Subject: Small worm gear motor with a feed screw

Hello,

We supply small drives to makers of blinds, ventilation flaps, locks and light slides. They need a 24 V DC worm gear motor that turns an M6 x 1 feed screw, on which their own guided nut runs. Some couple a flap straight to the screw instead. We expect to sell 100,000 a year.

Unloaded, the nut should travel 65 to 90 mm a minute, either way. It must move 70 N, and a coupled load needs 80 N mm. With the current off, 150 N on the nut must stay put, pushing or pulling, and a coupled load must not turn the screw back. End play of the screw may be 0.2 mm at most. We need at least 40 mm of thread clear in front of the mount.

The unit stands on a machine plate with four clearance holes for M4, 33 mm apart across the screw and 11 mm along it. They can be reached only from below, and nothing may have to come off the unit to fit it. The screw's axis runs 22.5 mm above the plate, 9 mm inside one pair of holes.

Other customers leave the mount off and use the trade's usual gearbox face: 46 x 32 mm within 0.5, four M3 threads on 33 x 18 mm, and the screw on the centreline, 15 mm from one end and 9 mm from the nearer pair. Behind that face they have 30 mm, motor included.

Complete with its mount, the unit must fit in 90 x 90 x 45 mm and weigh no more than 225 g. It works indoors, dry but dusty, from -20 to 50 °C, in short runs adding up to 250 hours.

Our manufacturer has moulding, pressure casting, presswork, turning, milling, gear cutting, heading, grinding, powder metal, welding, heat treatment and plating, and buys catalogue parts from the usual suppliers.

Regards,
Purchasing and product management

# The design

**What the screw asks of the train**

An M6 x 1 screw moves the nut 1 mm a turn, so 65 to 90 mm a minute means 65 to 90 rpm. At 70 N, with friction of 0.15 in the thread, the screw takes 70 × 2.68 × 0.235 = 44 N mm. A thrust collar of 3.7 mm mean radius, with friction of 0.1, adds 70 × 0.1 × 3.7 = 26 N mm. That makes 70 N mm, so the coupled load's 80 N mm sets the torque.

A size 370 brushed motor for 24 V runs at 6,000 rpm unloaded and is rated at 3 N mm. Through 80:1 it gives 75 rpm. I expect 44% efficiency from the worm and 95% from each of two spur stages, 40% in all. The output is then 3 × 80 × 0.40, about 95 N mm. The motor is 24.4 mm across, which the 30 mm behind the face can take.

**Eighty to one inside 32 mm**

One worm stage would be simplest. At module 0.5 an 80-tooth wheel is 40 mm across, wider than the box. At module 0.3 it is 24 mm, but with a 5.8 mm worm the centres are 14.9 mm apart. A worm lying along the box then reaches 18 mm from the axis, and the box ends at 16. So I use a 20-tooth worm wheel and two 2:1 spur stages.

The worm has one start, module 0.5 and a 5.8 mm pitch diameter. Its lead angle is atan(0.5/5.8) = 4.93°, below the 6° friction angle at 0.1, so at that friction the wheel cannot drive it back. Two starts would give 9.8° and could let a flap turn the motor.

The spur stages have 15 and 30 teeth, at module 0.5 and then 0.6, where the torque is higher. The pinions are shifted by +0.3 to avoid undercut and the wheels by -0.3, which keeps the centres at 11.25 and 13.5 mm. The gears lie in layers: the first spur wheel passes 0.45 mm above the worm, and the output teeth run 0.5 mm above that wheel.

If the nut jams, the motor's 12 N mm stall torque becomes 12 × 80 × 0.40 = 384 N mm. On the output gear's 9 mm pitch radius that is 43 N, and 43/(3 × 0.6 × 0.3) gives about 80 MPa at the tooth root, where even sintered steel bears over 200. The teeth survive the stall torque; the rotor's momentum has still to be added.

The worm is free-cutting steel, turned and polished, pressed on the motor shaft. Its wheel is phosphor bronze, hobbed, since the pair slides all the time. An outboard bearing for the worm would need another seat in the box. Without one, a jam bends the 2 mm shaft by (7 × 12³/3 + 58 × 12²/2)/(206,000 × 0.785) = 0.05 mm, a tenth of the module, so the worm stays overhung.

The wheel's pinion and the output gear are hobbed from C45 and hardened. The middle wheel and pinion are one sintered steel piece: the volume pays for its punches, and there is no joint between the two. Both intermediate gears turn on hardened 2.97 mm pins.

**Taking the thrust**

The output gear could carry the thrust, but a jam would then push it along its press fit. Instead the shaft is headed in stainless steel with its own 8.5 mm collar. A pull goes from the collar into the flange of the front bush and the cover. A push goes from a shoulder through a hardened shim into the rear bush and the housing floor. The gear is pressed on a knurl and carries torque only.

Besides the shim, five lengths stack up between those two faces. At ±0.05 mm each they could add up to ±0.25 mm, more than the whole play allowed. The shim is therefore picked in 0.1 mm steps, for 0.05 to 0.15 mm of play. The thread's crests are 5.9 mm, so the shaft passes the 6 mm bush.

**A box with the motor screws inside**

A moulded box would be lighter. In acetal, though, a pin pressed in 0.02 mm tight loses 0.009 mm of that between 20 and 50 °C, and creep takes more. Zinc loses about 0.001 mm, and it casts 1.5 mm walls with threads and seats cut afterwards. Another millimetre on all walls would add about 35 g and break the mass limit.

The motor's screws must be driven from inside. A closed tray would leave no straight way to them, so the housing is open at the end away from the motor, and the cover carries that end wall. The wall laps 0.6 mm over the corner columns and 1.1 mm over a sill, which keeps grease in and most dust out. One column is set back 10.5 mm from the motor end, because the deeper screw's head would hit it in the corner.

Four cones on the cover seat in the columns and line up the bearings and pins. Draft is 1° on the main walls. The motor face stays square and needs a slide in the die.

**The foot**

A foot cast on the housing would be in the way for the customers who leave the mount off. A separate bracket on the four M3 threads serves both. It is 2 mm S355 from a progressive die, zinc plated, and its foot runs back under the box with four tapped M4 holes. There are 4.5 mm between foot and box, so the customer's screws may enter 6 mm at most, and the instructions must say so.

The weakest section is the foot at its first row of holes: 38 mm net width, section modulus 25.3 mm³. At 150 N it sees 150 × 21.5/25.3 = 127 MPa. A jam gives most thrust when the screw pushes inwards, where the shoulder's mean radius is only 2.5 mm: 384/(0.63 + 0.25) = 436 N. That is 370 MPa, slightly over the 355 MPa yield, so it can leave the foot a little bent. In 1.5 mm sheet the jam would fold it.

**Bought parts and order of assembly**

Bought in are the motor, two sintered bronze bushes, the shim, and the screws: four M2 x 8 for the cover, four M3 x 8 for the bracket and two M3 x 4 for the motor.

The bushes are pressed in on a mandrel, and the worm goes on the motor with the rear of its shaft on an anvil. The worm's tips are cut to 6.4 mm so that it passes the 6.5 mm motor seat. The two motor screws follow on a straight 2 mm key, then the pins. The worm wheel on its pinion, the cluster gear and the output shaft with its gear and shim drop in, in that order, and are greased with lithium grease with PTFE. The cover slides over shaft and pins and is screwed down. After a run both ways the bracket goes on.

**Against the brief**

- Speed: 75 mm a minute by ratio, but not shown with the motor's tolerance and the train's drag. Below 5,200 rpm unloaded it needs a faster winding.
- 70 N moving and 80 N mm: met by sum, 95 N mm at hand; efficiency to be tested, also at -20 °C, and 33% is needed.
- 150 N held: met by sum. The thread's 3.4° lead angle is far below its 9.8° friction angle. Besides the bracket's 127 MPa, a push puts about 50 N on the worst M2 screw (50/2.07 = 24 MPa) and shears the 0.8 mm floor under the bush at 150/(π × 8 × 0.8) = 7.5 MPa.
- No turning back: to be tested. The worm locks by sum at a friction of 0.1, but the margin is only about 1°, which slippery grease or vibration could use up. If it turns, the worm needs a smaller lead angle or the motor a brake.
- End play: met when new, 0.15 mm at most; if wear takes more than the other 0.05 mm, the shims need finer steps.
- Thread: met, 49 mm in front of the bracket.
- Plate holes, fitting from below, axis height and M6 x 1 thread: met, 33 x 11 mm with the screw 9 mm inside and 22.5 mm up.
- Gearbox face: met, 46.3 x 32 mm with the holes as given. The screw is 15 mm from the end of the cover's plate; the end wall behind it stands 0.3 mm proud. Depth behind it: met, 26.7 mm over the motor.
- Envelope: met, 81 x 79 x 38.5 mm over the solder tags.
- Mass: met, about 200 g (castings 75, motor 48, bracket 42, the rest 35).
- -20 to 50 °C, dust and 250 hours: to be tested. I expect about 300 hours from the motor, which its maker must confirm. The worm is not hardened and touches a plain helical wheel at a spot, so wear there needs watching and may call for a case-hardened worm.
- 100,000 a year: the processes chosen suit it, but the time for assembly and shim picking is still to be worked out; not costed.

Some weak spots stay open. Nothing inside stops a jam, which can bend the foot a little, so the buyer must still agree to limit switches or a current limit, or the foot needs 2.5 mm sheet (234 MPa). The bushes' play lets the screw's tip move nearly 0.2 mm sideways, so the nut must be guided. Only about 0.2 mm of metal remains beside the cover screws' countersinks; if trial castings break there, the columns must move inwards. The box keeps out neither water nor the finest dust. If tests in dusty air show wear from it, the box needs a gasket and a felt ring, not in the model yet.

design.py (build123d, millimetres) builds the pieces and their assembly, and ends with product, the parts list, where each made piece names the folder of its shop programs. Its other words: bodies: what moves as one, the first standing still; joins: how the copies of a body hold; joints: a tree, each at 0 in the pose drawn; couples: gears, screws, belts and cables; order: each copy with the way it comes from, and how far; show: about six seconds of the product at work; stands: false if it is held, hung or bolted down; mounted: what a wall, door or bench holds; carries: the load of its use; yearly: how many are made in a year; spec: the ratings, loads, sizes and flows of such a product.

FILE: design.py
"""Worm gear motor, 24 V, 75 rpm, with an M6 feed screw and an angle bracket."""
from math import acos, atan, atan2, cos, degrees, pi, radians, sin, sqrt, tan

from build123d import *


# Gearbox. Its frame: origin on the output axis in the cover's joint, x to the motor, y up, z along the screw.
BOX_L, BOX_W, BOX_D, CORNER = 46, 32, 20, 2
FREE_END = -15
MOTOR_END = FREE_END + BOX_L
BOX_X = FREE_END + BOX_L / 2
WALL, MOTOR_WALL, DRAFT, BLEND, INSIDE_R = 1.5, 2, 1, 0.5, 0.6
FLOOR = WALL - BOX_D
COLUMN_X, COLUMN_Y, SET_BACK = FREE_END + CORNER, BOX_W / 2 - CORNER, 10.5
COLUMNS = [(COLUMN_X, COLUMN_Y), (MOTOR_END - SET_BACK, COLUMN_Y), (COLUMN_X, -COLUMN_Y), (MOTOR_END - CORNER, -COLUMN_Y)]
OPENING, END_WALL_PROUD = 2 * (COLUMN_Y - CORNER), 0.3  # between the columns, shut by the cover's end wall
JAMB, LAP, COVER_PLAY = 0.8, 0.7, 0.1  # the end wall laps over both columns and over a sill on the floor
RIB_W, RIB_H, WELL_L, WELL_W, WELL_DEPTH = 2, 1.2, 6.5, 5, 0.5  # sill and rib; room for a motor screw's head
CONE_D, CONE_H, CONE_ANGLE, CONE_PLAY = 3.4, 0.7, 30, 0.02  # four cones centre the cover in the columns
COVER_T = 2
MOUNT_X, MOUNT_DX, MOUNT_DY = 7.5, 33, 18  # standard face of 46 x 32 worm gearboxes: 4 x M3 on 33 x 18
MOUNTS = [(MOUNT_X + i * MOUNT_DX / 2, j * MOUNT_DY / 2) for j in (1, -1) for i in (-1, 1)]
BOSS_D, BOSS_H, BOSS_DRAFT, INNER_BOSS_D, ROOT_R = 8, 2, 5, 6, 0.4
BEARING_BOSS_D, PAD_X, PAD_H, LUG_W = 14, 15.3, 1.2, 4.6

# Countersunk screws with small heads: thread, pitch, length, head, head's full cone, countersink, clearance hole
M2, M2_PITCH, M2_L, M2_HEAD, M2_CONE, M2_SINK, M2_CLEAR = 2, 0.4, 8, 3.2, 3.4, 3.5, 2.2
M3, M3_PITCH, M3_L, M3_HEAD, M3_CONE, M3_SINK, M3_CLEAR = 3, 0.5, 8, 5, 5.6, 6, 3.4
M2_TAPPED, M2_DRILLED = 7, 8.5

# Motor, size 370. Its frame: origin on the front face, z along the shaft, angles from the cover's side upward.
MOTOR_RPM, MOTOR_D, MOTOR_L, CAN_R = 6000, 24.4, 30.8, 0.8
CAP_L, CAP_RIM, CAP_RECESS, NOTCH_W = 2.3, 0.8, 0.5, 2.2
MOTOR_Y, MOTOR_Z = (BOX_W - MOTOR_D) / 2, -10.5
MOTOR_FACE = Pos(MOTOR_END, MOTOR_Y, MOTOR_Z) * Rot(0, -90, 0)
SPIGOT_HOLE, SPIGOT_D, SPIGOT_L, REAR_BEARING_L = 6.5, 6.45, 1.5, 0.7
ROTOR_D, ROTOR_L, ROTOR_KNURL, ROTOR_KNURL_L = 2, 12, 2.02, 5  # the shaft is ordered with a knurl
MOTOR_PCD, MOTOR_TAPPED, MOTOR_FREE = 17, 2, 3  # standard face of a size 370 motor: 2 x M3, 17 apart, screws 2 deep at most
MOTOR_HOLES = [Vector(MOTOR_PCD / 2, 0).rotate(Axis.Z, angle) for angle in (130, 310)]  # a straight key reaches both
MOTOR_SCREW_L, BUTTON_D, BUTTON_H, KEY = 4, 5.7, 1.65, 2
LANCE_Z, LANCE_L, LANCE_W, LANCE_DEPTH, LANCE_ANGLES = -2.8, 3, 0.9, 0.7, (6, 82, 186, 262)
DENT_Z, DENT_R, DENT_DEPTH = -2.2, 5, 0.15  # where each lance draws the can in
TAG_R, TAG_ANGLE, TAG_L, TAG_W, TAG_T = 9, 37, 3.8, 2, 0.3

# Gear train, 20 x 2 x 2 = 80 : 1
PRESSURE_ANGLE, BACKLASH, WORM_BACKLASH = 20, 0.03, 0.04  # off each gear's teeth, off the worm's thread
FINE, COARSE = 0.5, 0.6  # modules: the worm and the first spur stage, the output stage
WHEEL_TEETH, PINION_TEETH, GEAR_TEETH, SHIFT = 20, 15, 30, 0.3
WORM_PD, WORM_L, NECK_D, NECK_L, WORM_Z, WORM_CHAMFER = 5.8, 11.5, 4.4, 2.5, 3, 0.5
WORM_D = SPIGOT_HOLE - 0.1  # short tips, so that the worm passes through the motor's seat
WORM_ROOT, LEAD = WORM_PD - 2.5 * FINE, pi * FINE
WORM_GAP = LEAD / 2 + WORM_BACKLASH - 2.5 * FINE * tan(radians(PRESSURE_ANGLE))  # at the root
LEAD_ANGLE = degrees(atan(FINE / WORM_PD))  # under 5 degrees: at rest it locks itself
WORM_RATIO, SPUR_RATIO = WHEEL_TEETH, GEAR_TEETH / PINION_TEETH
CLUSTER_ANGLE = 22
CLUSTER = Vector(COARSE * (PINION_TEETH + GEAR_TEETH) / 2, 0).rotate(Axis.Z, CLUSTER_ANGLE)
WHEEL_Y = MOTOR_Y - (WORM_PD + FINE * WHEEL_TEETH) / 2
WHEEL = Vector(CLUSTER.X + sqrt((FINE * (PINION_TEETH + GEAR_TEETH) / 2) ** 2 - (CLUSTER.Y - WHEEL_Y) ** 2), WHEEL_Y)
PINS = [(CLUSTER.X, CLUSTER.Y), (WHEEL.X, WHEEL.Y)]

# Pins, pressed into posts on the floor, and heights along them
PIN_BORE, PRESS_BORE, RUNNING_PLAY = 3, 2.95, 0.03  # in gears and cover, in the posts
PIN_D, PIN_L, PIN_Z, PIN_SEAT, LEAD_IN = PIN_BORE - RUNNING_PLAY, 20, -18.3, 2, 0.3
CHIP_D, CHIP_ROOM = 2.8, 0.5  # beyond a reamed seat
END_PLAY, HUB_D, POST_DRAFT, COVER_POST_D, COVER_POST_H = 0.15, 6.2, 2, 5.2, 3.5
WHEEL_W, WHEEL_BORE, WHEEL_FIT = 3.6, 6, 0.03
GEARS_Z = MOTOR_Z - WHEEL_W / 2
POST_Z = GEARS_Z - END_PLAY
WHEEL_PINION_L = -COVER_POST_H - END_PLAY - GEARS_Z
CLUSTER_L, CLUSTER_GEAR_W, CLUSTER_PINION_W = -END_PLAY - GEARS_Z, 2.5, 4.2
CLUSTER_HUB_L = CLUSTER_L - CLUSTER_GEAR_W - CLUSTER_PINION_W

# Output shaft and its bearings
SCREW_D, SCREW_ROOT, SCREW_GAP, SCREW_PITCH, SCREW_FLANK = 5.9, 4.75, 0.2, 1, 30  # feed screw for an ISO M6 x 1 nut, class 6g
SCREW_L, SCREW_TIP, TIP_CHAMFER = 50, 55, 0.65
FRONT_BORE, REAR_BORE, BUSH_D, BUSH_L, BUSH_FIT, BUSH_CHAMFER = 6, 4, 8, 3, 0.02, 0.2  # stock sintered bushes, in H7 seats
FLANGE_D, FLANGE_T, RECESS_D = 10, 1, 10.5  # takes the screw's pull into the cover
REAR_BUSH_Z, REAR_BOSS_D, REAR_BOSS_Z = -19.2, 12, -16.5
SHIM_T, SHAFT_PLAY = 0.5, 0.1  # the shim takes the screw's push, and is picked in steps of 0.1 for this end play
COLLAR_D, COLLAR_T, KNURL_D = 8.5, 0.8, 6.05  # the collar takes the screw's pull, and the gear is pressed against it
SHIM_Z, COLLAR_Z = REAR_BUSH_Z + BUSH_L, -SHAFT_PLAY / 2 - COLLAR_T
SHOULDER_Z, SHAFT_END = SHIM_Z + SHIM_T + SHAFT_PLAY / 2, REAR_BUSH_Z + LEAD_IN
OUTPUT_W, OUTPUT_L, OUTPUT_HUB_D = 3, 6, 10
OUTPUT_Z = COLLAR_Z - OUTPUT_L

# Bracket
SHEET, BEND_R, BRACKET_W, BRACKET_R, EDGE_ROLL = 2, 3, 46, 2, 0.4
AXIS_H, BRACKET_H, FOOT_L = 22.5, 38.5, 30
WINDOWS = [(0, 11), (2 * MOUNT_X, 10)]  # x, diameter
M4, FOOT_ROWS = 4, (13, 24)  # the foot is tapped, for screws from below that enter 6 at most; rows from the front
FOOT_HOLES = [(x, row) for x, _ in MOUNTS[:2] for row in FOOT_ROWS]
BRACKET_Z = COVER_T + BOSS_H + SHEET  # the front face

UP = (Align.CENTER, Align.CENTER, Align.MIN)
DOWN = (Align.CENTER, Align.CENTER, Align.MAX)


def polar(radius, angle):
    return radius * cos(radians(angle)), radius * sin(radians(angle))


def tip_diameter(module, teeth, shift=0):
    return module * (teeth + 2 + 2 * shift)


def gear_outline(module, teeth, shift=0):
    """Involute teeth with rounded roots; the first tooth lies on +x."""
    alpha, pitch_r = radians(PRESSURE_ANGLE), module * teeth / 2
    base_r, tip_r = pitch_r * cos(alpha), tip_diameter(module, teeth, shift) / 2
    root_r = tip_r - 2.25 * module
    thickness = module * (pi / 2 + 2 * shift * tan(alpha)) - BACKLASH

    def half_tooth(r):
        pressure = acos(min(1, base_r / r))
        return degrees(thickness / (2 * pitch_r) + tan(alpha) - alpha - tan(pressure) + pressure)

    radii = [root_r + module * height for height in (0.25, 0.6, 1, 1.6, 2.25)]
    with BuildSketch() as outline:
        with BuildLine():
            for n in range(teeth):
                at, step = 360 * n / teeth, 360 / teeth
                rising = Spline([polar(r, at - half_tooth(r)) for r in radii])
                falling = Spline([polar(r, at + half_tooth(r)) for r in reversed(radii)])
                ThreePointArc(rising @ 1, polar(tip_r, at), falling @ 0)
                ThreePointArc(falling @ 1, polar(root_r, at + step / 2), polar(radii[0], at + step - half_tooth(radii[0])))
        make_face()
    return outline.sketch


def edges_at(part, z):
    return part.edges().filter_by_position(Axis.Z, z - 0.01, z + 0.01)


def lean(z):
    """How far a drafted wall has moved at the depth z."""
    return -z * tan(radians(DRAFT))


def end_wall_outline(outside, play):
    """The box's free end in plan: wider outside than between the columns."""
    y = OPENING / 2 - play
    half = [(COLUMN_X, y), (COLUMN_X - JAMB, y), (COLUMN_X - JAMB - LAP, y + LAP), (outside, y + LAP)]
    return half + [(x, -y) for x, y in reversed(half)]


def housing_pocket():
    """The room for the gears, open at the free end so that a key reaches the motor's screws."""
    with BuildPart() as pocket:
        with BuildSketch() as plan:
            with Locations((COLUMN_X, 0)):
                Rectangle(BOX_L - CORNER - MOTOR_WALL, BOX_W - 2 * WALL, align=(Align.MIN, Align.CENTER))
            with Locations(COLUMNS):
                Circle(CORNER, mode=Mode.SUBTRACT)
            Polygon(*end_wall_outline(FREE_END - CORNER, 0), align=None)
            fillet(plan.vertices().filter_by(lambda v: v.X > COLUMN_X + 1), INSIDE_R)
        extrude(amount=FLOOR, taper=DRAFT)
    return pocket.part


def head_well():
    """Sunk in the floor under the head of the deeper motor screw"""
    with BuildPart() as well:
        with BuildSketch(Plane.XY.offset(FLOOR + BLEND)):
            with Locations((MOTOR_END - MOTOR_WALL - lean(FLOOR + BLEND), MOTOR_Y + MOTOR_HOLES[0].Y)):
                Rectangle(WELL_L, WELL_W, align=(Align.MAX, Align.CENTER))
        extrude(amount=-BLEND - WELL_DEPTH, taper=DRAFT)
    return well.part


def make_housing():
    pocket, well = housing_pocket(), head_well()
    with BuildPart() as housing:
        with BuildSketch():
            with Locations((BOX_X, 0)):
                Rectangle(BOX_L, BOX_W)
        extrude(amount=-BOX_D)
        sides = housing.faces().filter_by(Plane.XY, reverse=True).sort_by(Axis.X)[:-1]  # the motor's face stays square
        draft(sides, Plane.XY.reverse(), DRAFT)
        fillet(housing.edges().filter_by(lambda e: abs(e.center().Z + BOX_D / 2) < 1), CORNER)
        add(pocket, mode=Mode.SUBTRACT)
        with BuildSketch(Plane.XY.offset(FLOOR)):  # seat of the bush
            Circle(REAR_BOSS_D / 2)
        extrude(amount=REAR_BOSS_Z - FLOOR, taper=BOSS_DRAFT)
        with BuildSketch(Plane.XY.offset(FLOOR)):  # posts for the pins
            with Locations(PINS):
                Circle(HUB_D / 2)
        extrude(amount=POST_Z - FLOOR, taper=POST_DRAFT)
        fillet(edges_at(housing, FLOOR).filter_by(lambda e: e.center().X > COLUMN_X), BLEND)
        with BuildSketch():  # no blend where the end wall stands
            Polygon(*end_wall_outline(FREE_END - CORNER, 0), align=None)
        extrude(amount=FLOOR, taper=DRAFT, mode=Mode.SUBTRACT)
        with BuildSketch(Plane.XY.offset(FLOOR)):  # a rib under the screw's push, and the sill
            Rectangle(RIB_W, BOX_W - 2 * WALL)
            with Locations((COLUMN_X - lean(FLOOR) + COVER_PLAY, 0)):
                Rectangle(RIB_W, 2 * COLUMN_Y, align=(Align.MIN, Align.CENTER))
        extrude(amount=RIB_H, taper=DRAFT)
        add(well, mode=Mode.SUBTRACT)
        with Locations((0, 0, REAR_BOSS_Z)):
            Hole(BUSH_D / 2, REAR_BOSS_Z - REAR_BUSH_Z)
        with Locations(Plane.XY.offset(POST_Z)), Locations(PINS):
            Hole(PRESS_BORE / 2, POST_Z - PIN_Z)
            Hole(CHIP_D / 2, POST_Z - PIN_Z + CHIP_ROOM)
        with Locations(COLUMNS):
            CounterSinkHole(M2 / 2, CONE_D / 2, M2_TAPPED, 2 * CONE_ANGLE)
            Hole((M2 - M2_PITCH) / 2, M2_DRILLED)
        with BuildSketch(Plane(MOTOR_FACE)):
            Circle(SPIGOT_HOLE / 2)
            with Locations(MOTOR_HOLES):
                Circle(M3_CLEAR / 2)
        extrude(amount=MOTOR_WALL + BLEND, mode=Mode.SUBTRACT)
    return housing.part


def make_cover():
    def at_a_root(edge):
        middle = edge @ 0.5
        return COLUMN_X - 0.1 < middle.X < MOTOR_END - 1 and abs(middle.Y) < COLUMN_Y

    with BuildPart() as cover:
        with BuildSketch():
            with Locations((BOX_X, 0)):
                RectangleRounded(BOX_L, BOX_W, CORNER)
        extrude(amount=COVER_T, taper=DRAFT)
        with BuildSketch():  # the box's end wall
            Polygon(*end_wall_outline(FREE_END - END_WALL_PROUD, COVER_PLAY), align=None)
        extrude(amount=FLOOR + COVER_PLAY, taper=DRAFT)
        with BuildSketch(Plane.XY.offset(COVER_T)) as pads:  # bearing boss, and a pad over the pins' seats
            Circle(BEARING_BOSS_D / 2)
            with Locations((PAD_X, 0)):
                Rectangle(MOUNTS[1][0] - PAD_X, MOUNT_DY, align=(Align.MIN, Align.CENTER))
            SlotCenterPoint((PAD_X, CLUSTER.Y), PINS[0], LUG_W)
            fillet(pads.vertices().filter_by_position(Axis.X, PAD_X - 0.01, PAD_X + 0.01), INSIDE_R)
        extrude(amount=PAD_H, taper=BOSS_DRAFT)
        with BuildSketch(Plane.XY.offset(COVER_T)):
            with Locations(MOUNTS):
                Circle(BOSS_D / 2)
        extrude(amount=BOSS_H, taper=BOSS_DRAFT)
        with BuildSketch():  # more thread for the bracket's screws
            with Locations(MOUNTS):
                Circle(INNER_BOSS_D / 2)
        extrude(amount=-BOSS_H, taper=BOSS_DRAFT)
        with BuildSketch():  # keeps the worm wheel at the worm's height
            with Locations(PINS[1]):
                Circle(COVER_POST_D / 2)
        extrude(amount=-COVER_POST_H, taper=POST_DRAFT)
        fillet([edge for z in (0, COVER_T) for edge in edges_at(cover, z) if at_a_root(edge)], ROOT_R)
        with BuildSketch():
            with Locations(COLUMNS):
                Circle((CONE_D - CONE_PLAY) / 2)
        extrude(amount=-CONE_H, taper=CONE_ANGLE)
        Hole(BUSH_D / 2)
        Cylinder(RECESS_D / 2, FLANGE_T, align=UP, mode=Mode.SUBTRACT)
        with Locations(MOUNTS):
            Hole(M3 / 2)
        with Locations(Plane.XY.offset(COVER_T)), Locations(COLUMNS):
            CounterSinkHole(M2_CLEAR / 2, M2_SINK / 2, counter_sink_angle=90)
        for (x, y), mouth in zip(PINS, (0, -COVER_POST_H)):  # the pins' seats, with a lead-in
            with Locations(Location((x, y, mouth), (180, 0, 0))):
                CounterSinkHole(PIN_BORE / 2, PIN_BORE / 2 + LEAD_IN, PIN_SEAT - mouth, 90)
                Hole(CHIP_D / 2, PIN_SEAT + CHIP_ROOM - mouth)
    return cover.part


def make_bracket():
    """Origin on the output axis in the front face."""
    with BuildPart() as bracket:
        with BuildSketch(Plane.YZ.offset(MOUNT_X)) as section:
            with Locations((-AXIS_H, 0)):
                Rectangle(BRACKET_H, SHEET, align=(Align.MIN, Align.MAX))
                Rectangle(SHEET, FOOT_L, align=(Align.MIN, Align.MAX))
            fillet(section.vertices().sort_by_distance((SHEET - AXIS_H, -SHEET))[0], BEND_R)
            fillet(section.vertices().sort_by_distance((-AXIS_H, 0))[0], BEND_R + SHEET)
        extrude(amount=BRACKET_W / 2, both=True)
        fillet(bracket.edges().filter_by(Axis.Z).group_by(Axis.Y)[-1] + bracket.edges().filter_by(Axis.Y).group_by(Axis.Z)[0], BRACKET_R)
        fillet(edges_at(bracket, 0).sort_by(Axis.Y)[-1], EDGE_ROLL)  # runs on all round the outer face
        for x, diameter in WINDOWS:
            with Locations((x, 0)):
                Hole(diameter / 2)
        with Locations(MOUNTS):
            CounterSinkHole(M3_CLEAR / 2, M3_SINK / 2, counter_sink_angle=90)
        with BuildSketch(Plane.XZ.offset(AXIS_H)):
            with Locations([(x, -row) for x, row in FOOT_HOLES]):
                Circle(M4 / 2)
        extrude(amount=-SHEET, mode=Mode.SUBTRACT)
    return bracket.part


def thread_turn(root_d, outside_d, gap, flank_angle, lead, taper=0):
    """One turn of a right-hand groove, from +x up along z; with a taper it runs out."""
    rim = outside_d / 2 + 0.05
    mouth = gap / 2 + (rim - root_d / 2) * tan(radians(flank_angle))
    with BuildPart() as groove:
        with BuildSketch(Plane.XZ):
            Polygon((root_d / 2, -gap / 2), (rim, -mouth), (rim, mouth), (root_d / 2, gap / 2), align=None)
        sweep(path=Edge.make_helix(lead, lead, root_d / 2, angle=taper), is_frenet=True)
    return groove.part


def make_worm():
    groove = thread_turn(WORM_ROOT, WORM_D, WORM_GAP, PRESSURE_ANGLE, LEAD)
    grooves = [Pos(0, 0, turn * LEAD) * groove for turn in range(int(NECK_L / LEAD), int(WORM_L / LEAD) + 1)]
    with BuildPart() as worm:
        with Locations((0, 0, NECK_L)):
            Cylinder(WORM_D / 2, WORM_L - NECK_L, align=UP)
        chamfer(edges_at(worm, WORM_L), WORM_CHAMFER)
        add(grooves, mode=Mode.SUBTRACT)
        Cylinder(NECK_D / 2, NECK_L, align=UP)
        Hole(ROTOR_D / 2)
    return worm.part


def make_worm_wheel():
    """Helical, right hand; the first tooth lies on +x at half the width."""
    twist = degrees(WHEEL_W * tan(radians(LEAD_ANGLE)) / (FINE * WHEEL_TEETH / 2))
    section = Rot(0, 0, -twist / 2) * gear_outline(FINE, WHEEL_TEETH).face()
    with BuildPart() as wheel:
        add(Solid.extrude_linear_with_rotation(section, (0, 0, 0), (0, 0, WHEEL_W), twist))
        with Locations((0, 0, WHEEL_W)):
            CounterSinkHole(WHEEL_BORE / 2, WHEEL_BORE / 2 + LEAD_IN, counter_sink_angle=90)
    return wheel.part


def make_wheel_pinion():
    teeth = gear_outline(FINE, PINION_TEETH, SHIFT)
    with BuildPart() as pinion:
        Cylinder((WHEEL_BORE + WHEEL_FIT) / 2, WHEEL_W, align=UP)  # knurled for the worm wheel
        chamfer(edges_at(pinion, 0), LEAD_IN)
        with BuildSketch(Plane.XY.offset(WHEEL_W)):
            add(teeth)
        extrude(amount=WHEEL_PINION_L - WHEEL_W)
        Hole(PIN_BORE / 2)
    return pinion.part


def make_cluster_gear():
    gear, pinion = gear_outline(FINE, GEAR_TEETH, -SHIFT), gear_outline(COARSE, PINION_TEETH, SHIFT)
    with BuildPart() as cluster:
        Cylinder(HUB_D / 2, CLUSTER_HUB_L, align=UP)
        with BuildSketch(Plane.XY.offset(CLUSTER_HUB_L)):
            add(gear)
        extrude(amount=CLUSTER_GEAR_W)
        fillet(edges_at(cluster, CLUSTER_HUB_L).sort_by(SortBy.LENGTH)[-1], BLEND)
        with BuildSketch(Plane.XY.offset(CLUSTER_HUB_L + CLUSTER_GEAR_W)):
            add(pinion)
        extrude(amount=CLUSTER_PINION_W)
        Hole(PIN_BORE / 2)
    return cluster.part


def make_output_gear():
    teeth = gear_outline(COARSE, GEAR_TEETH, -SHIFT)
    with BuildPart() as gear:
        Cylinder(OUTPUT_HUB_D / 2, OUTPUT_L, align=UP)
        with BuildSketch(Plane.XY.offset(OUTPUT_L)):
            add(teeth)
        extrude(amount=-OUTPUT_W)
        with Locations((0, 0, OUTPUT_L)):
            CounterSinkHole(FRONT_BORE / 2, FRONT_BORE / 2 + LEAD_IN, counter_sink_angle=90)
    return gear.part


def make_output_shaft():
    """The thread runs out just before the bush."""
    form, start = (SCREW_ROOT, SCREW_D, SCREW_GAP, SCREW_FLANK, SCREW_PITCH), SCREW_TIP - SCREW_L
    groove, run_out = thread_turn(*form), Rot(180, 0, 0) * thread_turn(*form, taper=45)
    grooves = [Pos(0, 0, z) * groove for z in range(start, SCREW_TIP + 1, SCREW_PITCH)] + [Pos(0, 0, start) * run_out]
    with BuildPart() as shaft:
        for diameter, bottom, top in [(REAR_BORE - RUNNING_PLAY, SHAFT_END, SHOULDER_Z), (SCREW_D, SHOULDER_Z, SCREW_TIP),
                                      (KNURL_D, OUTPUT_Z, COLLAR_Z), (COLLAR_D, COLLAR_Z, COLLAR_Z + COLLAR_T),
                                      (FRONT_BORE - RUNNING_PLAY, COLLAR_Z, BUSH_L)]:
            with Locations((0, 0, bottom)):
                Cylinder(diameter / 2, top - bottom, align=UP)
        chamfer(edges_at(shaft, SHAFT_END), LEAD_IN)
        chamfer(edges_at(shaft, SCREW_TIP), TIP_CHAMFER)
        add(grooves, mode=Mode.SUBTRACT)
    return shaft.part


def make_front_bush():
    with BuildPart() as bush:
        Cylinder((BUSH_D + BUSH_FIT) / 2, BUSH_L, align=UP)
        Cylinder(FLANGE_D / 2, FLANGE_T, align=UP)
        Hole(FRONT_BORE / 2)
        chamfer(edges_at(bush, BUSH_L) + edges_at(bush, 0).sort_by(SortBy.RADIUS)[:1], BUSH_CHAMFER)
    return bush.part

def make_rear_bush():
    with BuildPart() as bush:
        Cylinder((BUSH_D + BUSH_FIT) / 2, BUSH_L, align=UP)
        Hole(REAR_BORE / 2)
        chamfer(bush.edges().filter_by(GeomType.CIRCLE), BUSH_CHAMFER)
    return bush.part


def make_shim():
    with BuildPart() as shim:
        Cylinder(BUSH_D / 2, SHIM_T, align=UP)
        Hole(REAR_BORE / 2 + 0.05)
    return shim.part


def make_gear_pin():
    with BuildPart() as pin:
        Cylinder(PIN_D / 2, PIN_L, align=UP)
        chamfer(pin.edges().filter_by(GeomType.CIRCLE), LEAD_IN)
    return pin.part


def countersunk_screw(thread, length, head, cone):
    """With a cross recess; origin in the middle of the head's top."""
    with BuildPart() as screw:
        with BuildSketch(Plane.XZ):
            Polygon((0, 0), (0, -length), (0.4 * thread, -length), (thread / 2, 0.1 * thread - length),
                    (thread / 2, (thread - cone) / 2), (head / 2, (head - cone) / 2), (head / 2, 0), align=None)
        revolve(axis=Axis.Z)
        with BuildPart(mode=Mode.SUBTRACT):
            with BuildSketch() as cross:
                Rectangle(head, 0.15 * head)
                Rectangle(0.15 * head, head)
                fillet(cross.vertices().sort_by_distance((0, 0))[:4], 0.15 * head)
            extrude(amount=-0.55 * thread)
            Cone(0.1 * head, 0.33 * head, 0.55 * thread, align=DOWN, mode=Mode.INTERSECT)
    return screw.part


def make_bracket_screw():
    return countersunk_screw(M3, M3_L, M3_HEAD, M3_CONE)


def make_cover_screw():
    return countersunk_screw(M2, M2_L, M2_HEAD, M2_CONE)


def make_motor_screw():
    """ISO 7380 button head"""
    with BuildPart() as screw:
        with BuildSketch(Plane.XZ):
            with BuildLine():
                rim = Polyline((0.6 * KEY, BUTTON_H), (0, BUTTON_H), (0, 0), (BUTTON_D / 2, 0), (BUTTON_D / 2, 0.25))
                RadiusArc(rim @ 0, rim @ 1, BUTTON_D / 2)
            make_face()
        revolve(axis=Axis.Z)
        with BuildSketch(Plane.XY.offset(BUTTON_H)):
            RegularPolygon(KEY / 2, 6, major_radius=False)
        extrude(amount=-0.55 * KEY, mode=Mode.SUBTRACT)
        Cylinder(M3 / 2, MOTOR_SCREW_L, align=DOWN)
        chamfer(edges_at(screw, -MOTOR_SCREW_L), 0.35)
    return screw.part


def make_motor():
    with BuildPart() as can:
        Cylinder(MOTOR_D / 2, MOTOR_L - CAP_L, align=DOWN)
        fillet(edges_at(can, 0), CAN_R)
        Cylinder(SPIGOT_D / 2, SPIGOT_L, align=UP)
        with Locations([Rot(0, 0, angle) * Pos(MOTOR_D / 2, 0, LANCE_Z) for angle in LANCE_ANGLES]):
            Box(2 * LANCE_DEPTH, LANCE_L, LANCE_W, mode=Mode.SUBTRACT)  # lances that stop the magnets
        with Locations([Rot(0, 0, angle) * Pos(MOTOR_D / 2 + DENT_R - DENT_DEPTH, 0, DENT_Z) for angle in LANCE_ANGLES]):
            Sphere(DENT_R, mode=Mode.SUBTRACT)
        with Locations(MOTOR_HOLES):
            Hole(M3 / 2, MOTOR_FREE)
        Hole((ROTOR_D + RUNNING_PLAY) / 2)
    return can.part


def make_motor_cap():
    """The motor's end cap with its two solder tags; origin in the rear face."""
    with BuildPart() as cap:
        Cylinder(MOTOR_D / 2, CAP_L, align=UP)
        Cylinder(MOTOR_D / 2 - CAP_RIM, CAP_RECESS, align=UP, mode=Mode.SUBTRACT)
        with PolarLocations(MOTOR_D / 2, 4):  # staking notches
            Box(3 * CAP_RIM, NOTCH_W, CAP_RECESS, align=UP, mode=Mode.SUBTRACT)
        with Locations((0, 0, CAP_RECESS)):  # rear bearing, open so that an anvil can back the shaft
            Cylinder(SPIGOT_D / 2, CAP_RECESS + REAR_BEARING_L, align=DOWN)
        fillet(cap.edges().sort_by(Axis.Z)[0], 0.5)
        Hole((ROTOR_D + RUNNING_PLAY) / 2)
        with BuildSketch(Plane.XZ.rotated((0, 0, TAG_ANGLE))) as tags:
            with Locations((TAG_R, -TAG_L), (-TAG_R, -TAG_L)):
                Rectangle(TAG_W, TAG_L + CAP_RECESS, align=(Align.CENTER, Align.MIN))
                with Locations((0, 0.6 * TAG_W)):  # solder eyes
                    Circle(TAG_W / 4, mode=Mode.SUBTRACT)
            fillet(tags.vertices().group_by(Axis.Y)[0], 0.4 * TAG_W)
        extrude(amount=TAG_T / 2, both=True)
    return cap.part


def make_motor_shaft():
    with BuildPart() as shaft:
        Cylinder(ROTOR_D / 2, MOTOR_L + REAR_BEARING_L, align=DOWN)
        Cylinder(ROTOR_D / 2, ROTOR_L, align=UP)
        with Locations((0, 0, WORM_Z)):  # knurled for the worm, which the plain end guides on
            Cylinder(ROTOR_KNURL / 2, ROTOR_KNURL_L, align=UP)
        chamfer(edges_at(shaft, ROTOR_L), 0.2)
    return shaft.part


# Places
BOX = Pos(0, 0, AXIS_H) * Rot(90, 0, 0)
MOTOR = BOX * MOTOR_FACE

# Each gear is turned so that its teeth stand in its mate's gaps.
OUTPUT_TURN, CLUSTER_TURN = CLUSTER_ANGLE + 180 / GEAR_TEETH, CLUSTER_ANGLE + 180
TO_WHEEL = degrees(atan2(WHEEL.Y - CLUSTER.Y, WHEEL.X - CLUSTER.X))
PINION_TURN = TO_WHEEL + 180 + 180 / PINION_TEETH - (CLUSTER_TURN - TO_WHEEL) * SPUR_RATIO
WORM_TURN = 270 - 360 * (MOTOR_END - WHEEL.X - WORM_Z) / LEAD
RECESS_TURNS = (-15, 40, 40, 15)  # the bracket's screws, as tightened


def motor_screw_seat(hole):
    """On the drafted inside of the motor wall."""
    return Pos(hole.X, hole.Y, MOTOR_WALL + lean(MOTOR_Z + hole.X) + 0.01)


if __name__ == "__main__":
    pin = make_gear_pin()
    bracket_screw, cover_screw, motor_screw = make_bracket_screw(), make_cover_screw(), make_motor_screw()
    assembly = Compound(children=[
        BOX * make_housing(),  # Housing-1
        BOX * make_cover(),  # Cover-1
        BOX * Pos(0, 0, BRACKET_Z) * make_bracket(),  # Bracket-1
        BOX * make_front_bush(),  # Front bush-1
        BOX * Pos(0, 0, REAR_BUSH_Z) * make_rear_bush(),  # Rear bush-1
        BOX * Pos(0, 0, SHIM_Z) * make_shim(),  # Shim-1
        BOX * make_output_shaft(),  # Output shaft-1
        BOX * Pos(0, 0, OUTPUT_Z) * Rot(0, 0, OUTPUT_TURN) * make_output_gear(),  # Output gear-1
        BOX * Pos(*PINS[0], GEARS_Z) * Rot(0, 0, CLUSTER_TURN) * make_cluster_gear(),  # Cluster gear-1
        BOX * Pos(*PINS[1], GEARS_Z) * Rot(0, 0, PINION_TURN) * make_wheel_pinion(),  # Wheel pinion-1
        BOX * Pos(*PINS[1], GEARS_Z) * Rot(0, 0, 90) * make_worm_wheel(),  # Worm wheel-1
        *[BOX * Pos(x, y, PIN_Z) * pin for x, y in PINS],  # Gear pin
        MOTOR * make_motor(),  # Motor-1
        MOTOR * Pos(0, 0, -MOTOR_L) * make_motor_cap(),  # Motor cap-1
        MOTOR * make_motor_shaft(),  # Motor shaft-1
        MOTOR * Pos(0, 0, WORM_Z) * Rot(0, 0, WORM_TURN) * make_worm(),  # Worm-1
        *[MOTOR * motor_screw_seat(hole) * motor_screw for hole in MOTOR_HOLES],  # Motor screw
        *[BOX * Pos(x, y, COVER_T + (M2_CONE - M2_SINK) / 2) * cover_screw for x, y in COLUMNS],  # Cover screw
        *[BOX * Pos(x, y, BRACKET_Z + (M3_CONE - M3_SINK) / 2) * Rot(0, 0, turn) * bracket_screw for (x, y), turn in zip(MOUNTS, RECESS_TURNS)],  # Bracket screw
    ])


def point(place):
    return list(place.position)


def copies(name, count):
    return [f"{name}-{n + 1}" for n in range(count)]


def made(folder, material, finish):
    return {"folder": folder, "material": material, "finish": finish}


def thread(male, d, pitch, start, end):
    return {"male": male, "d": d, "pitch": pitch, "from": list(start), "to": list(end)}


MOTOR_UNIT = f"DC motor size 370, 24 V 3 W, {MOTOR_RPM} rpm, with two solder tags"
FRONT, BACK, RIGHT, LEFT = [0, -1, 0], [0, 1, 0], [1, 0, 0], [-1, 0, 0]
RATIO = WORM_RATIO * SPUR_RATIO ** 2
GEAR_RATING = 0.2
MOTOR_TORQUE, OUTPUT_TORQUE = 3, 95  # N mm, rated
THRUST, HELD = 80, 200  # N on the nut: what the rated torque moves, and what the screw holds at rest

product = {
    "name": "Worm gear motor, 24 V, 75 rpm, with M6 feed screw and bracket",
    "yearly": 100000,
    "pieces": {
        "Housing": made("housing", "zinc", "brushed zinc"),
        "Cover": made("cover", "zinc", "zinc"),
        "Bracket": made("bracket", "structural steel S355", "zinc steel"),
        "Output shaft": made("output_shaft", "stainless steel 304", "stainless steel"),
        "Output gear": made("output_gear", "steel C45", "steel"),
        "Cluster gear": made("cluster_gear", "sintered steel", "steel"),
        "Wheel pinion": made("wheel_pinion", "steel C45", "steel"),
        "Worm wheel": made("worm_wheel", "phosphor bronze", "bronze"),
        "Worm": made("worm", "free-cutting steel 11SMnPb30", "steel"),
        "Gear pin": made("gear_pin", "bearing steel 100Cr6", "steel"),
        "Front bush": {"bought": f"flanged sintered bronze bush {FRONT_BORE}x{BUSH_D}x{BUSH_L}, flange {FLANGE_D}x{FLANGE_T}, die-sized and oil-impregnated",
                       "material": "sintered bronze", "finish": "#5c5853 oiled bronze", "grams": 0.6},
        "Rear bush": {"bought": f"sintered bronze bush ISO 2795 {REAR_BORE}x{BUSH_D}x{BUSH_L}, die-sized and oil-impregnated",
                      "material": "sintered bronze", "finish": "bronze", "grams": 0.8},
        "Shim": {"bought": f"shim ring DIN 988 {REAR_BORE}x{BUSH_D}x{SHIM_T}, hardened", "material": "spring steel", "finish": "steel", "grams": 0.15},
        "Motor": {"bought": MOTOR_UNIT, "material": "steel", "finish": "zinc steel", "grams": 42,
                  "threads": [thread(False, M3, M3_PITCH, hole, hole - (0, 0, MOTOR_TAPPED)) for hole in MOTOR_HOLES]},
        "Motor cap": {"bought": MOTOR_UNIT, "material": "steel", "finish": "chrome", "grams": 5},  # bright plated steel with brass tags
        "Motor shaft": {"bought": MOTOR_UNIT, "material": "steel", "finish": "steel"},
        "Motor screw": {"bought": f"ISO7380 M{M3}x{MOTOR_SCREW_L}"},  # with a thread-locking patch
        "Cover screw": {"bought": f"countersunk cross-recess screw M{M2}x{M2_L}, small head {M2_HEAD}, with locking patch",
                        "material": "steel", "finish": "blackened steel", "grams": 0.2,
                        "threads": [thread(True, M2, M2_PITCH, (0, 0, (M2 - M2_CONE) / 2), (0, 0, -M2_L))]},
        "Bracket screw": {"bought": f"countersunk cross-recess screw M{M3}x{M3_L} A2, small head {M3_HEAD}, with locking patch",
                          "material": "stainless steel", "finish": "stainless steel", "grams": 0.5,
                          "threads": [thread(True, M3, M3_PITCH, (0, 0, (M3 - M3_CONE) / 2), (0, 0, -M3_L))]},
    },
    "bodies": {"frame": ["Bracket-1"], "rotor": ["Motor shaft-1", "Worm-1"], "wheel": ["Worm wheel-1", "Wheel pinion-1"],
               "cluster": ["Cluster gear-1"], "output": ["Output shaft-1", "Output gear-1"]},
    "joins": [["Front bush-1", "Cover-1", "press"], ["Rear bush-1", "Housing-1", "press"],
              *[[pin, "Housing-1", "press"] for pin in copies("Gear pin", 2)],
              ["Worm-1", "Motor shaft-1", "press"], ["Worm wheel-1", "Wheel pinion-1", "press"], ["Output gear-1", "Output shaft-1", "press"]],
    # The output turns all round: the machine that it drives must switch it off at the ends of the nut's travel.
    "joints": [{"name": "motor", "type": "hinge", "on": "frame", "moves": "rotor", "at": point(MOTOR), "axis": LEFT},
               {"name": "wheel", "type": "hinge", "on": "frame", "moves": "wheel", "at": point(BOX * Pos(*PINS[1], MOTOR_Z)), "axis": FRONT},
               {"name": "cluster", "type": "hinge", "on": "frame", "moves": "cluster", "at": point(BOX * Pos(*PINS[0], MOTOR_Z)), "axis": FRONT},
               {"name": "output", "type": "hinge", "on": "frame", "moves": "output", "at": point(BOX), "axis": FRONT}],
    # Teeth, pins and thrust faces run in 2 g of lithium grease with PTFE, NLGI 2, which is not drawn
    "couples": [{"follows": "wheel", "drive": "motor", "ratio": -1 / WORM_RATIO, "between": ["Worm wheel-1", "Worm-1"]},
                {"follows": "cluster", "drive": "wheel", "ratio": -1 / SPUR_RATIO, "between": ["Cluster gear-1", "Wheel pinion-1"]},
                {"follows": "output", "drive": "cluster", "ratio": -1 / SPUR_RATIO, "between": ["Output gear-1", "Cluster gear-1"]}],
    "order": [
        {"put": ["Housing-1"]},
        {"put": ["Rear bush-1"], "from": FRONT, "travel": 25},  # both bushes are pressed in on a mandrel that keeps the bore at size
        {"group": "motor", "steps": [{"put": ["Motor-1", "Motor cap-1", "Motor shaft-1"]},
                                     {"put": ["Worm-1"], "from": LEFT, "travel": 15}]},  # with the shaft's rear end on an anvil
        {"put": ["@motor"], "from": RIGHT, "travel": 20},
        {"put": ["Motor screw-1"], "path": [[-MOTOR_SCREW_L - 0.05, 0, 0], [0, -25, 0]]},  # lowered in on the key, behind the column
        {"put": ["Motor screw-2"], "from": LEFT, "travel": 50},
        {"put": copies("Gear pin", 2), "from": FRONT, "travel": 25},
        {"group": "wheel", "steps": [{"put": ["Wheel pinion-1"]}, {"put": ["Worm wheel-1"], "from": BACK, "travel": 10}]},
        {"put": ["@wheel"], "from": FRONT, "travel": 25},  # each gear is turned a little as it drops into mesh
        {"put": ["Cluster gear-1"], "from": FRONT, "travel": 25},
        {"group": "output", "steps": [{"put": ["Output shaft-1"]}, {"put": ["Output gear-1", "Shim-1"], "from": BACK, "travel": 25}]},
        {"put": ["@output"], "from": FRONT, "travel": 25},
        {"group": "cover", "steps": [{"put": ["Cover-1"]}, {"put": ["Front bush-1"], "from": BACK, "travel": 25}]},
        {"put": ["@cover"], "from": FRONT, "travel": 80},
        {"put": copies("Cover screw", 4), "from": FRONT, "travel": 15},
        {"put": ["Bracket-1"], "from": FRONT, "travel": 85},
        {"put": copies("Bracket screw", 4), "from": FRONT, "travel": 15}],
    "show": [{"move": {"motor": 3 * 360 * MOTOR_RPM / 60}, "seconds": 3, "steady": True}, {"move": {"motor": 0}, "seconds": 3, "steady": True}],
    "carries": [{"on": ["Output shaft-1"], "newtons": THRUST, "way": BACK}],
    "stands": False, "mounted": ["Bracket-1"],
    "spec": {"volts": 24, "watts": 3, "size": [81, 79, BRACKET_H], "grams": 200,
             "mates": [["Output shaft-1", "M6"], ["Bracket-1", "M4"]],
             "work": [{"drive": "motor", "by": "motor", "out": "output", "travel": 360 / RATIO, "newtons": OUTPUT_TORQUE, "rated": MOTOR_TORQUE}],
             "loads": [{"joint": "output", "newton_metres": GEAR_RATING},
                       *[{"on": "Output shaft-1", "newtons": HELD, "way": way} for way in (FRONT, BACK)]]},
}
